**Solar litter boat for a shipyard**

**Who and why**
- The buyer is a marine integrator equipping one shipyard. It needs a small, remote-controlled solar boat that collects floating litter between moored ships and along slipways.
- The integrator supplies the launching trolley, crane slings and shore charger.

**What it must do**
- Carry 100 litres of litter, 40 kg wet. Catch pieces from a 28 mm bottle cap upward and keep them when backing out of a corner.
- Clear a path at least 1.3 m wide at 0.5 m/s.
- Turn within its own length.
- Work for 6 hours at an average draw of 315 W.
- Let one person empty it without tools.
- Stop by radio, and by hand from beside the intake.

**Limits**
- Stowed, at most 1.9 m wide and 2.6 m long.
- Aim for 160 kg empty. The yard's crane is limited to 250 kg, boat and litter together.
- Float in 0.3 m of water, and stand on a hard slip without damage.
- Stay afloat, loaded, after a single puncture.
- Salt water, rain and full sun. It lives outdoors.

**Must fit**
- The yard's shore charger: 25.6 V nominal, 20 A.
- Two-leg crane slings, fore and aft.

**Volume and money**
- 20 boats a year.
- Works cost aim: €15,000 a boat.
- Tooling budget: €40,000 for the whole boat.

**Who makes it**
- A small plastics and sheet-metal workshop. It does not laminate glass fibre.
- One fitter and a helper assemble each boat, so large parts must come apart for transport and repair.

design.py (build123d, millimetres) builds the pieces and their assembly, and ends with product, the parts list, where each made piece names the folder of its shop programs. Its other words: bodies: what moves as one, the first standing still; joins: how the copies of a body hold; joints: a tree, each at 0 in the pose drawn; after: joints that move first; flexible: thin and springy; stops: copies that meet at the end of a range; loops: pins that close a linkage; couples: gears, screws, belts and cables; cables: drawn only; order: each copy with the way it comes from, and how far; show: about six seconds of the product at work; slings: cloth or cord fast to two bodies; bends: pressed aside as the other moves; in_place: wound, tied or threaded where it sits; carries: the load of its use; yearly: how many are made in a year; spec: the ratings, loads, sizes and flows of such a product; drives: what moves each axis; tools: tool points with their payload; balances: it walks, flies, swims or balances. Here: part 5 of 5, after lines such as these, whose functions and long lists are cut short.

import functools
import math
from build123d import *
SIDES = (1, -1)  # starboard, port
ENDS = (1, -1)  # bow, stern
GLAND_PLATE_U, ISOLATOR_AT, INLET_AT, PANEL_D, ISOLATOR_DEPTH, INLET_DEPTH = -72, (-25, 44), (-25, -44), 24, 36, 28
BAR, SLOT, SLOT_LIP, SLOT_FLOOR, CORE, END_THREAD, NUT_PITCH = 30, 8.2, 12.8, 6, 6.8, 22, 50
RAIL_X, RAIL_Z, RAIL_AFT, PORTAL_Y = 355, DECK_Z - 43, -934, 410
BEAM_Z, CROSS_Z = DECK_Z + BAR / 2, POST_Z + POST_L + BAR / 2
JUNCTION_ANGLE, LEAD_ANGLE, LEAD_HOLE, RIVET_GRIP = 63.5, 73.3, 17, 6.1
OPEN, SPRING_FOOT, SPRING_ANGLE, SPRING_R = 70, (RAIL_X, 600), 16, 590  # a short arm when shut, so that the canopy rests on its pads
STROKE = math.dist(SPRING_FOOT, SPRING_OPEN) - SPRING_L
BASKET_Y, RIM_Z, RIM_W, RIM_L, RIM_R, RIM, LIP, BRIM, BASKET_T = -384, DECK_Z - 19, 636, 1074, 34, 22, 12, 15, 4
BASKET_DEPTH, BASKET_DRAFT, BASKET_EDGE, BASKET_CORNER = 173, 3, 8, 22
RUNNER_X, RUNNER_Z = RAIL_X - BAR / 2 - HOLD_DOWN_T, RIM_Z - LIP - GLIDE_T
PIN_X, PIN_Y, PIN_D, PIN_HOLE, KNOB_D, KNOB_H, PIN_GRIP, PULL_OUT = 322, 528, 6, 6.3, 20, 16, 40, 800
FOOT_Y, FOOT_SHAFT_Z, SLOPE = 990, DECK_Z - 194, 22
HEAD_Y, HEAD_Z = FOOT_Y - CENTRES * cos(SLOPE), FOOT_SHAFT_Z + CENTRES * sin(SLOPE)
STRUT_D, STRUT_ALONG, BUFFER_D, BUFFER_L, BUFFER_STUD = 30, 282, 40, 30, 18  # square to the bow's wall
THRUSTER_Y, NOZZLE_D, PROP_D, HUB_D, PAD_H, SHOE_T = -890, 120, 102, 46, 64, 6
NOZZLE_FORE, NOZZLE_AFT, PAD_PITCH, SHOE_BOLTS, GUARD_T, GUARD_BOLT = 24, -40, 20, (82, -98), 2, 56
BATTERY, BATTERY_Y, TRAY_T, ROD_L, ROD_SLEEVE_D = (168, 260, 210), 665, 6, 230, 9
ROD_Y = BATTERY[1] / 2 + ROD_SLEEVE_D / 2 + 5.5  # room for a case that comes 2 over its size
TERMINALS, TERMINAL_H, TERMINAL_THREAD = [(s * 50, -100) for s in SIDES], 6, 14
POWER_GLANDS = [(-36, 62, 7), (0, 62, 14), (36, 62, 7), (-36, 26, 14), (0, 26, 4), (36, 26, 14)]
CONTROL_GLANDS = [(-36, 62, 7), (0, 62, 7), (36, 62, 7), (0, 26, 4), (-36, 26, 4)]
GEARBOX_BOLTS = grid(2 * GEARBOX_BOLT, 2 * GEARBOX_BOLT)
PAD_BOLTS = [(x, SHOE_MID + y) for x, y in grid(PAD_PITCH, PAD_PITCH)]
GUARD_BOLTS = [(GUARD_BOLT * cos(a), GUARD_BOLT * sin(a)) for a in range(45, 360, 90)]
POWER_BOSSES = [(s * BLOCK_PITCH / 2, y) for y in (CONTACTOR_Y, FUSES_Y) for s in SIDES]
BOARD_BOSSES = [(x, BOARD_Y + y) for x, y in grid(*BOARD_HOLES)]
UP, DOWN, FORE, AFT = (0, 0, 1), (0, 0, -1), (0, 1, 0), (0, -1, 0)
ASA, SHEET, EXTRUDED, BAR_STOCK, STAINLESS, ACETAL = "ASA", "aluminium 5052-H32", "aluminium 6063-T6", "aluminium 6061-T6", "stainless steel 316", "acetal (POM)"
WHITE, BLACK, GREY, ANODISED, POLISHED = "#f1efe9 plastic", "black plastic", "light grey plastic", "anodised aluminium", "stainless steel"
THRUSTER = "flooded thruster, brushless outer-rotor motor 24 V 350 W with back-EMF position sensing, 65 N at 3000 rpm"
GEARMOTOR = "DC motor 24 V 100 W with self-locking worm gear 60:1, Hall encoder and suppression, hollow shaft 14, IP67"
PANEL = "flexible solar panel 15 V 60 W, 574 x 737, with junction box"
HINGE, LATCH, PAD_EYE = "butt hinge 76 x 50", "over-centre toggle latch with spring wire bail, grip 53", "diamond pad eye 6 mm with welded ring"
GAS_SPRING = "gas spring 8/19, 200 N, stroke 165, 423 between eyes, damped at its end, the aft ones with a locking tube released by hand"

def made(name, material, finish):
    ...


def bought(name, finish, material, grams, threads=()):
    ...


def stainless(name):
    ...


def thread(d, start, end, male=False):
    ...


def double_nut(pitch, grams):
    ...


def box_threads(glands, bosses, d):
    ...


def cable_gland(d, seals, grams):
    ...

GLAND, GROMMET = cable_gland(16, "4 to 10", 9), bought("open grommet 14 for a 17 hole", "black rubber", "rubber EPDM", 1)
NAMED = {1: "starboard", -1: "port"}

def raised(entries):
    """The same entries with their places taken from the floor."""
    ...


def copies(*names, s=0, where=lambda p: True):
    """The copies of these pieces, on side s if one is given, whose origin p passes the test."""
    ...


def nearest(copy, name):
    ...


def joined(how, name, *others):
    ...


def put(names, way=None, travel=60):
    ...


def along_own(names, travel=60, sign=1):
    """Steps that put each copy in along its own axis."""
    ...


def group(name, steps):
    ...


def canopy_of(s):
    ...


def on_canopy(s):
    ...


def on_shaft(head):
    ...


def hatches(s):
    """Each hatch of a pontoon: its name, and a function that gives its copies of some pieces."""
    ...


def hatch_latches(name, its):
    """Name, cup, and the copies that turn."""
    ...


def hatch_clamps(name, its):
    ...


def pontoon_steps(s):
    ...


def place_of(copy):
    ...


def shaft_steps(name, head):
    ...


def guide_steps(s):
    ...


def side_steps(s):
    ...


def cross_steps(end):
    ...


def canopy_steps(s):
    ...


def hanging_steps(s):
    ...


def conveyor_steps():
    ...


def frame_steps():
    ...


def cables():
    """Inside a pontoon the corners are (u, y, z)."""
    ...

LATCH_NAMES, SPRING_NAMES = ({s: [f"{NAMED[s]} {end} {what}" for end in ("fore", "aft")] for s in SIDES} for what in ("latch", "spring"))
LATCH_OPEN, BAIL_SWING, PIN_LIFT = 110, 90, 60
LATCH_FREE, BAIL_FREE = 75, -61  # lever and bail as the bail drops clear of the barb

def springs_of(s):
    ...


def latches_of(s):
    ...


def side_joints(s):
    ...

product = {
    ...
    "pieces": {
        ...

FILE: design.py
        "Bearing nut": stainless("ISO7040 M8"),
        "Take-up plate": made("Take-up plate", STAINLESS, POLISHED),
        "Stay plate": made("Stay plate", STAINLESS, POLISHED),
        "Gearmotor": bought(GEARMOTOR, "dark grey paint", "aluminium A380", 2700, [thread(6, (0, y, z), (12, y, z)) for y, z in GEARBOX_BOLTS]),
        "Gearmotor output": bought(GEARMOTOR, POLISHED, STAINLESS, 280),
        "Torque arm": made("Torque arm", SHEET, ANODISED),
        "Arm screw, thread lock": stainless("ISO7380 M6x12"),
        "Guide bar": made("Guide bar", EXTRUDED, ANODISED),
        "Guide post": made("Guide post", EXTRUDED, ANODISED),
        "Guide mesh": bought("welded wire mesh 13 x 1.6 in offset edge trim", "#5a5e62 paint", STAINLESS, 240),
        "Guide screw, thread lock": stainless("ISO7380 M8x20"),
        "End cap": bought("end cap for profile 30 x 30", BLACK, "PA6", 3),
        "Guide stay": made("Guide stay", STAINLESS, POLISHED),
        "Starboard apron": made("Starboard apron", SHEET, "black paint"),
        "Port apron": made("Port apron", SHEET, "black paint"),
        "Stay screw, thread lock": stainless("ISO7380 M6x16"),
        "Guide strut": made("Guide strut", ASA, WHITE),
        "Strut screw": stainless("ISO7380 M8x50"),
        "Strut buffer": bought("rubber-metal buffer 40 x 30, stud M8 x 18", "black rubber", "rubber EPDM", 70, [thread(8, (0, 0, BUFFER_L), (0, 0, BUFFER_L + BUFFER_STUD), True)]),
        "Anode": bought("zinc anode 80 x 25 x 12", "zinc steel", "zinc", 155),
        "Anode slot nut": double_nut(NUT_PITCH, 40),
        "Anode screw": stainless("ISO7380 M6x20"),
        "Anode bolt": stainless("ISO7380 M6x25"),
        "Anode nut": stainless("ISO7040 M6"),
        "Starboard skin": made("Starboard skin", ASA, WHITE),
        "Port skin": made("Port skin", ASA, WHITE),
        "Starboard bow arch": made("Starboard bow arch", ASA, WHITE),
        "Port bow arch": made("Port bow arch", ASA, WHITE),
        "Starboard stern arch": made("Starboard stern arch", ASA, WHITE),
        "Port stern arch": made("Port stern arch", ASA, WHITE),
        "Seam strap": made("Seam strap", ASA, WHITE),
        "Rib": made("Rib", ASA, WHITE),
        "Stringer": made("Stringer", EXTRUDED, ANODISED),
        "Solar panel": bought(PANEL, WHITE, "PET", 800),
        "Solar cells": bought(PANEL, "#3a3f4e plastic", "PET", 400),
        "Junction box": bought(PANEL, BLACK, "PC", 80),
        "Panel rivet": stainless(f"RIVET 4x{RIVET_GRIP}"),
        "Grommet": GROMMET,
        "String plug": bought("solar plug and socket, 2 poles, 30 A, IP67, in a bonded holder", BLACK, "PC", 45),
        "Fixed leaf": bought(HINGE, POLISHED, STAINLESS, 42),
        "Moving leaf": bought(HINGE, POLISHED, STAINLESS, 36),
        "Spine hinge screw": stainless("ISO10642 M4x8"),
        "Canopy hinge screw": stainless("ISO10642 M4x12"),
        "Latch base": bought(LATCH, POLISHED, STAINLESS, 27),
        "Latch lever": bought(LATCH, POLISHED, STAINLESS, 18),
        "Latch bail": {**bought(LATCH, POLISHED, "stainless spring steel 316", 5), "flexible": True},
        "Latch rivet": stainless(f"RIVET 4x{RIVET_GRIP}"),
        "Gas spring rod": bought(GAS_SPRING, POLISHED, STAINLESS, 110),
        "Gas spring tube": bought(GAS_SPRING, POLISHED, STAINLESS, 160),
        "Spring lock": bought(GAS_SPRING, POLISHED, STAINLESS, 170),
        "Pivot bush": made("Pivot bush", STAINLESS, POLISHED),
        "Pivot washer": stainless("ISO7089 M8"),
        "Post pivot bolt": stainless("ISO4762 M8x70"),
        "Rib pivot bolt": stainless("ISO4762 M8x45"),
        "Pivot nut": stainless("ISO7040 M8"),
        "Stop button": bought("emergency stop button, 2 NC, and reset button, 1 NO, in an IP67 station", "red plastic", "PC", 210),
        "Bow stop button": bought("emergency stop button, 2 NC, in an IP67 station", "red plastic", "PC", 150),
        "Bow stop screw, nylon patch": stainless("ISO7380 M6x16"),
        "Camera": bought("pendant camera with video transmitter, 24 V 4 W, IP67", WHITE, "ASA", 260),
        "Mount screw": stainless("ISO7380 M4x8"),
        "Thruster nozzle": bought(THRUSTER, BLACK, "PC", 230, [thread(4, (x, y, PAD_H), (x, y, PAD_H - 9.5)) for x, y in PAD_BOLTS]
                                  + [thread(3, (x, y, z), (x, y - 10 * end, z)) for x, z in GUARD_BOLTS for y, end in zip((NOZZLE_FORE, NOZZLE_AFT), ENDS)]),
        "Thruster base": bought(THRUSTER, BLACK, "PC", 35),
        "Thruster nose": bought(THRUSTER, BLACK, "PC", 45),
        "Thruster stator": bought(THRUSTER, "copper", "electrical steel M270-35A", 120),
        "Thruster rotor": bought(THRUSTER, POLISHED, STAINLESS, 100),
        "Thruster bearing": bought(THRUSTER, WHITE, ACETAL, 1),
        "Right propeller": bought(THRUSTER, "blue plastic", "PC", 22),
        "Left propeller": bought(THRUSTER, "blue plastic", "PC", 22),
        "Inlet guard": made("Inlet guard", STAINLESS, POLISHED),
        "Guard screw": stainless("ISO4762 M3x10"),
        "Thruster shoe": made("Thruster shoe", STAINLESS, POLISHED),
        "Pad screw": stainless("ISO10642 M4x14"),
        "Shoe screw, nylon patch": stainless("ISO7380 M6x20"),
        "Foam tape": bought("double-sided acrylic foam tape 19 x 1, cut to 280", "grey rubber", "foam", 4),
        "Battery tray": {**made("Battery tray", SHEET, ANODISED), "threads": [thread(6, (0, k * ROD_Y, TRAY_T), (0, k * ROD_Y, 0)) for k in ENDS]},
        "Battery": bought("LiFePO4 battery 25.6 V 50 Ah with protection board and thermistor, M8 terminals, IP67", "#23405e plastic", "ABS", 12000,
                          [thread(8, (x, y, BATTERY[2] + TERMINAL_H), (x, y, BATTERY[2] + TERMINAL_H - TERMINAL_THREAD)) for x, y in TERMINALS]),
        "Battery clamp": made("Battery clamp", SHEET, ANODISED),
        "Battery rod, nylon patch": stainless(f"ROD M6x{ROD_L}"),
        "Rod sleeve": bought("EPDM hose 6 x 9, cut to 210", "black rubber", "rubber EPDM", 8),
        "Battery washer": stainless("ISO7089 M6"),
        "Battery nut": stainless("ISO7040 M6"),
        "Pack fuses": bought("terminal fuse block with negative bus, 40 A, 25 A and 15 A, for M8 terminals at 100, IP67", BLACK, "PBT-GF30 V0", 170),
        "Terminal screw": stainless("ISO4762 M8x16"),
        "Shelf": made("Shelf", SHEET, ANODISED),
        "Charger": bought("MPPT solar charger 75 V in, 24 V 10 A out, with its own 15 A fuse, potted IP67", "blue paint", "aluminium A380", 700),
        "Thruster driver": bought("reversing brushless speed controller 24 V 30 A, potted IP67", "black paint", "aluminium A380", 280),
        "Belt driver": bought("reversing DC motor driver 24 V 15 A with current output, potted IP67", "red paint", "aluminium A380", 260),
        "Belt fuse": bought("fuse holder with 15 A fuse, for leads to 6 mm2, IP67", BLACK, "PBT-GF30 V0", 50),
        "Shelf nut": stainless("CLINCH M4"),
        "Shelf screw, thread lock": stainless("ISO7380 M4x8"),
        "Bilge sensor": bought("bilge water sensor, potted, closing contact", WHITE, "ABS", 40),
        "Power box": bought("IP67 enclosure 180 x 130 x 84, 3 entries M25 and 3 M16", GREY, "PC", 330, box_threads(POWER_GLANDS, POWER_BOSSES, 4)),
        "Control box": bought("IP67 enclosure 180 x 130 x 84, 5 entries M16", GREY, "PC", 330, box_threads(CONTROL_GLANDS, BOARD_BOSSES, 3)),
        "Power box lid": bought("sealed clear lid 180 x 130", "clear", "PC", 140),
        "Control box lid": bought("sealed clear lid 180 x 130", "clear", "PC", 140),
        "Large box gland": cable_gland(25, "11 to 17", 20),
        "Small box gland": GLAND,
        "Sensor gland": GLAND,
        "Box screw": stainless("ISO7380 M4x16"),
        "Lid screw": stainless("ISO7380 M4x16"),
        "Contactor": bought("DC contactor 100 A, coil 24 V 4 W", BLACK, "PBT-GF30 V0", 190),
        "Fuse block": bought("fuse and terminal block, 40 A and 3 A", BLACK, "PBT-GF30 V0", 90),
        "Block screw": stainless("ISO7380 M4x12"),
        "Isolator": bought("battery isolator switch 100 A, IP67", "red plastic", "PC V0", 110, [thread(PANEL_D, (0, 0, 0), (0, 0, -14), True)]),
        "Charge socket": bought("keyed charge socket 2 poles 20 A with cap and 25 A fuse, IP67", BLACK, "PC V0", 45, [thread(PANEL_D, (0, 0, 0), (0, 0, -14), True)]),
        "Control board": made("Control board", "FR4", "green plastic"),
        "Board screw": stainless("ISO7045 M3x8"),
        "Radio receiver": bought("radio receiver 868 MHz, 5 V 0.5 W, serial output with failsafe", BLACK, "ABS", 18),
        "Antenna": bought("stick-on antenna 868 MHz with its coaxial lead, IP67", BLACK, "ABS", 20),
        "Skeg": made("Skeg", ASA, "#15181a plastic"),
    },
    "bodies": {
        "frame": ["Deck-1"],
        "head shaft": on_shaft(True) + copies("Head shaft", "Drive key", "Bearing ring", "Collar screw", "Gearmotor output"),
        "foot shaft": on_shaft(False) + copies("Foot shaft"),
        "basket": copies("Basket", "Basket rim", "Floor rib", "Basket eye", "Basket eye screw", "Basket eye washer", "Basket eye nut"),
        **{f"{NAMED[s]} rotor": copies("Thruster rotor", "Right propeller", "Left propeller", s=s) for s in SIDES},
        **{f"{NAMED[s]} canopy": on_canopy(s) for s in SIDES},
        **{name + part: [copy] for s in SIDES for name, *both in latches_of(s) for part, copy in zip(("", " bail"), both)},
        **{name: its("Long lid", "Small lid", "Long lid rib", "Small lid rib", "Lid hinge leaf", "Handle cup", "Lock cup") + its("Stay lug")[:1] for s in SIDES for name, its in hatches(s)},
        **{name: turning for s in SIDES for hatch in hatches(s) for name, _, turning in hatch_latches(*hatch) + hatch_clamps(*hatch)},
        **{f"{name} {part}": [copy] + copies("Spring lock", where=lambda p: part == "rod" and (p - place_of(copy)).length < 1)
           for s in SIDES for name, *both in springs_of(s) for part, copy in zip(("rod", "tube"), both)},
        **{f"{NAMED[s]} {name}": copies(piece, s=s) for s in SIDES for name, piece in (("pin", "Lock pin"), ("stop pin", "Stop pin"))},
    },
    # Bonds are of an elastic methacrylate; the rub strip, the pads, the foam and the gaskets take a contact adhesive.
    "joins": [
        *joined("glue", "Deck", "Hull tub", "Rub strip"), *joined("glue", "Bulkhead", "Hull tub", "Deck", "Beam plate"),
        *[j for name in ("Skeg", "Side foam", "Bow foam", "Run foam", "Stern gasket", "Box batten", "Foam tape") for j in joined("glue", name, "Hull tub")],
        *joined("glue", "Bilge sensor", "Bulkhead"), *joined("glue", "Gland plate", "Gland gasket"), *joined("glue", "Stern plate", "Stern gasket"),
        *[[tape, nearest(tape, "Battery tray" if place_of(tape).Y > PORTAL_Y else "Shelf"), "glue"] for tape in copies("Foam tape")],
        *[j for name in ("Cleat plate", "Eye plate", "Hatch lug", "Beam plate", "Bow doubler", "Gland gasket", "Long coaming", "Small coaming", "Lid hinge base", "Canopy pad", "Strut buffer", "Antenna")
          for j in joined("glue", name, "Deck")],
        *joined("glue", "Long gasket", "Long coaming"), *joined("glue", "Small gasket", "Small coaming"),
        *[[copy, *its("Long lid", "Small lid"), "glue"] for s in SIDES for _, its in hatches(s) for copy in its("Long lid rib", "Small lid rib", "Lid hinge leaf", "Handle cup", "Lock cup") + its("Stay lug")[:1]],
        *joined("glue", "Stay lug", "Deck")[1::2], *joined("glue", "Post clip", "Conveyor post"),
        *joined("clamp", "Glide strip", "Runner"), *joined("glue", "Pin sleeve", "Runner"), *joined("glue", "Floor rib", "Basket"),
        *[[plate, f"{NAMED[s].capitalize()} side plate-1", "glue"] for s in SIDES for plate in copies("Stay plate", s=s)], *joined("glue", "Spine clip", "Spine"),
        *[[tie, nearest(tie, "Aft post") if place_of(tie).Z < CROSS_Z else "Cross beam-2", "tie"] for tie in copies("Cable tie")],
        *joined("linked", "Lifting ring", "Lifting eye"), *joined("glue", "Radio receiver", "Control box"), *joined("press", "Shelf nut", "Shelf"),
        *[[cap, bar, "press"] for s in SIDES for bar in copies("Guide bar", s=s) for cap in copies("End cap", s=s) if abs(place_of(cap).Z - place_of(bar).Z) < 1],
        *joined("glue", "Basket rim", "Basket"), *[[copy, panel, "glue"] for name in ("Solar cells", "Junction box") for copy, panel in zip(copies(name), copies("Solar panel"))],
        *[[copy, canopy_of(s)[0], "glue"] for s in SIDES for copy in canopy_of(s)[1:] + copies("Seam strap", "Rib", "String plug", "Canopy clip", s=s)],
        *[[strap, arch, "glue"] for s in SIDES for strap, arch in zip(copies("Seam strap", s=s), canopy_of(s)[1:])],
    ],
    "joints": raised([
        {"name": "belt", "type": "hinge", "on": "frame", "moves": "head shaft", "at": (0, HEAD_Y, HEAD_Z), "axis": (1, 0, 0)},
        {"name": "belt foot", "type": "hinge", "on": "frame", "moves": "foot shaft", "at": (0, FOOT_Y, FOOT_SHAFT_Z), "axis": (1, 0, 0)},
        *side_joints(1), *side_joints(-1),
        # The stop pins end the basket's pull at 800, where the hold-downs carry it. They are drawn only once a sling in its four eyes has its weight.
        {"name": "basket", "type": "slide", "on": "frame", "moves": "basket", "at": (0, BASKET_Y, RUNNER_Z), "axis": AFT, "range": [0, PULL_OUT],
         "after": {f"{side} pin": PIN_LIFT for side in NAMED.values()}},
    ]),
    "stops": [
        {"joint": "basket", "at": 0, "between": ["Basket rim-1", "Basket stop-1"]}, {"joint": "basket", "at": PULL_OUT, "between": ["Basket rim-1", "Stop pin-1"]},
        *[{"joint": f"{NAMED[s]} canopy", "at": 0, "between": [canopy_of(s)[0], copies("Canopy pad", s=s)[0]]} for s in SIDES],
        *[{"joint": f"{name} stroke", "at": round(STROKE, 2), "between": both} for s in SIDES for name, *both in springs_of(s)],
        *[{"joint": f"{NAMED[s]} pin", "at": 0, "between": [*copies("Lock pin", s=s), "Basket rim-1"]} for s in SIDES],
        *[{"joint": f"{NAMED[s]} stop pin", "at": 0, "between": copies("Stop pin", "Hold-down", s=s)} for s in SIDES],
        *[{"joint": name, "at": 0, "between": [lever, nearest(lever, "Latch base")]} for s in SIDES for name, lever, _ in latches_of(s)],
        *[{"joint": name, "at": 0, "between": its("Long lid", "Small lid", "Long gasket", "Small gasket")} for s in SIDES for name, its in hatches(s)],
    ],
    "slings": [[*its("Lid stay"), "frame", name] for s in SIDES for name, its in hatches(s)],
    # A lever stretches its bail by a further 0.5 as it passes centre; the pads take most of that.
    "bends": [[bail, nearest(bail, "Latch keeper")] for bail in copies("Latch bail")],
    "loops": raised([{"between": [f"{name} tube", f"{NAMED[s]} canopy"], "at": tuple(place_of(tube)), "axis": FORE} for s in SIDES for name, _, tube in springs_of(s)]),
    "couples": [{"follows": "belt foot", "drive": "belt", "between": ["Sprocket-5", "Sprocket-2"], "belt": "Belt-1"}],
    "drives": [
        *[{"joint": f"{NAMED[s]} propeller", "by": copies("Thruster stator", "Thruster rotor", s=s), "rated": 0.8, "peak": 1.1, "speed": 18000} for s in SIDES],
        {"joint": "belt", "by": ["Gearmotor-1", "Gearmotor output-1"], "rated": 10, "peak": 20, "speed": 270},
    ],
    "tools": raised([{"on": "Basket-1", "at": (0, BASKET_Y, RIM_Z - BASKET_DEPTH), "payload_kg": 40}]),
    "carries": [{"on": ["Basket-1"], "newtons": 400}],
    "balances": True,  # it floats
    # Rails:
    #   solar, each side: three panels in series, 45 V 4 A -> string plug -> 2 x 1.5 mm2 -> light plug -> charger -> 2 x 2.5 mm2 -> the 15 A fuse on that side's battery
    #   shore, each side: charge socket on deck, 20 A -> 2 x 2.5 mm2 -> the 25 A fuse on that side's battery, ahead of its isolator, so that the boat charges switched off
    #   battery, 25.6 V: each pack -> the 40 A fuse on its terminal -> 2 x 6 mm2 -> its isolator on deck -> from port through two power plugs -> fuse block
    #   drives, 25.6 V 35 A at full speed: 40 A fuse -> contactor -> 2 x 6 mm2 with a signal pair -> starboard driver -> two power plugs -> port driver
    #   belt, 25.6 V 10 A at peak: port driver -> 2 x 6 mm2 -> 15 A belt fuse -> 2 x 2.5 mm2 -> belt driver
    #   logic, 25.6 V: 3 A fuse -> 8-core link through two light plugs -> control board, which makes 5 V 1 A for itself and the receiver
    #   stop loop, 25.6 V 0.2 A: the board's 1 A fuse -> link -> light plug -> bow and stern stop buttons -> the board's holding relay -> contactor's coil -> the board's transistor
    # Thrusters: 3 x 2.5 mm2 from their drivers, 15 A; outside, each lead runs straight to its skin fitting, faired to the hull with sealant.
    # Gearmotor: 2 x 1.5 mm2 and its Hall pair from the belt driver through a light plug, 10 A at peak; the worm is its brake.
    # Cables of 6 mm2 are 14 thick, of 2.5 mm2 10. Each that leaves a deck has a plug of its own keying, so that a pontoon comes off without unwiring.
    # Either stop button, the radio's stop switch and its failsafe each cut all drives, as the two isolators do together.
    # A pressed button drops the holding relay, which stays out when the button is released: only the reset button at the stern, away from the belt, pulls it in again.
    # The processor reads the relay, zeroes its three commands on a stop, and arms again only when the radio asks for it with the sticks at rest.
    # The camera takes the logic rail through the stop stations. A hull's three bilge sensors lie in parallel and reach the board, those to starboard through the link.
    # The receiver's antenna lies under the port deck, above the water and outside the canopy. The cables' cores and the plugs inside the hulls are not drawn
    "cables": cables(),
    "order": [
        *pontoon_steps(1), *pontoon_steps(-1), shaft_steps("Head shaft", True), shaft_steps("Foot shaft", False), guide_steps(1), guide_steps(-1), conveyor_steps(),
        side_steps(1), side_steps(-1), cross_steps(1), cross_steps(-1), frame_steps(), canopy_steps(1), canopy_steps(-1),
        group("basket", [put(copies("Basket")), put(copies("Basket rim"), DOWN, 200), put(copies("Floor rib"), UP, 200),
                         *[step for name in ("Basket eye", "Basket eye screw", "Basket eye washer", "Basket eye nut") for step in along_own(copies(name))]]),
        put(["@starboard pontoon", "@port pontoon"]), put(["@frame"], UP, 400), put(copies("Deck washer"), UP), put(copies("Deck screw, nylon patch"), UP),
        put(["@starboard strut", "@port strut"], UP, 100), *along_own(copies("Strut screw"), 80), put(copies("Power plug", "Light plug"), UP), {"put": copies("Cable tie"), "in_place": "tied"},
        *hanging_steps(1), *hanging_steps(-1), put(["@basket"], AFT, 1150), put(copies("Lock pin", "Stop pin"), UP, PIN_LIFT),
    ],
    "show": [
        {"move": {"starboard propeller": 1440, "port propeller": 1440, "belt": 540}, "seconds": 2, "steady": True},
        {"move": {name + part: angle for s in SIDES for name in LATCH_NAMES[s] for part, angle in (("", LATCH_FREE), (" bail", BAIL_FREE))}, "seconds": 0.3},
        {"move": {name: LATCH_OPEN for s in SIDES for name in LATCH_NAMES[s]}, "seconds": 0.2},
        {"move": {"starboard canopy": OPEN, "port canopy": OPEN}, "seconds": 1.5},
        {"move": {"starboard propeller": 2160, "port propeller": 720, "belt": 900}, "seconds": 1, "steady": True},
        {"move": {"starboard pin": PIN_LIFT, "port pin": PIN_LIFT}, "seconds": 0.4},
        {"move": {"basket": PULL_OUT}, "seconds": 1.2},
    ],
    "spec": {"grams": 160000, "volts": 25.6, "watts": 315, "run_hours": 6, "use": "outdoor, wet, salt water"},
}
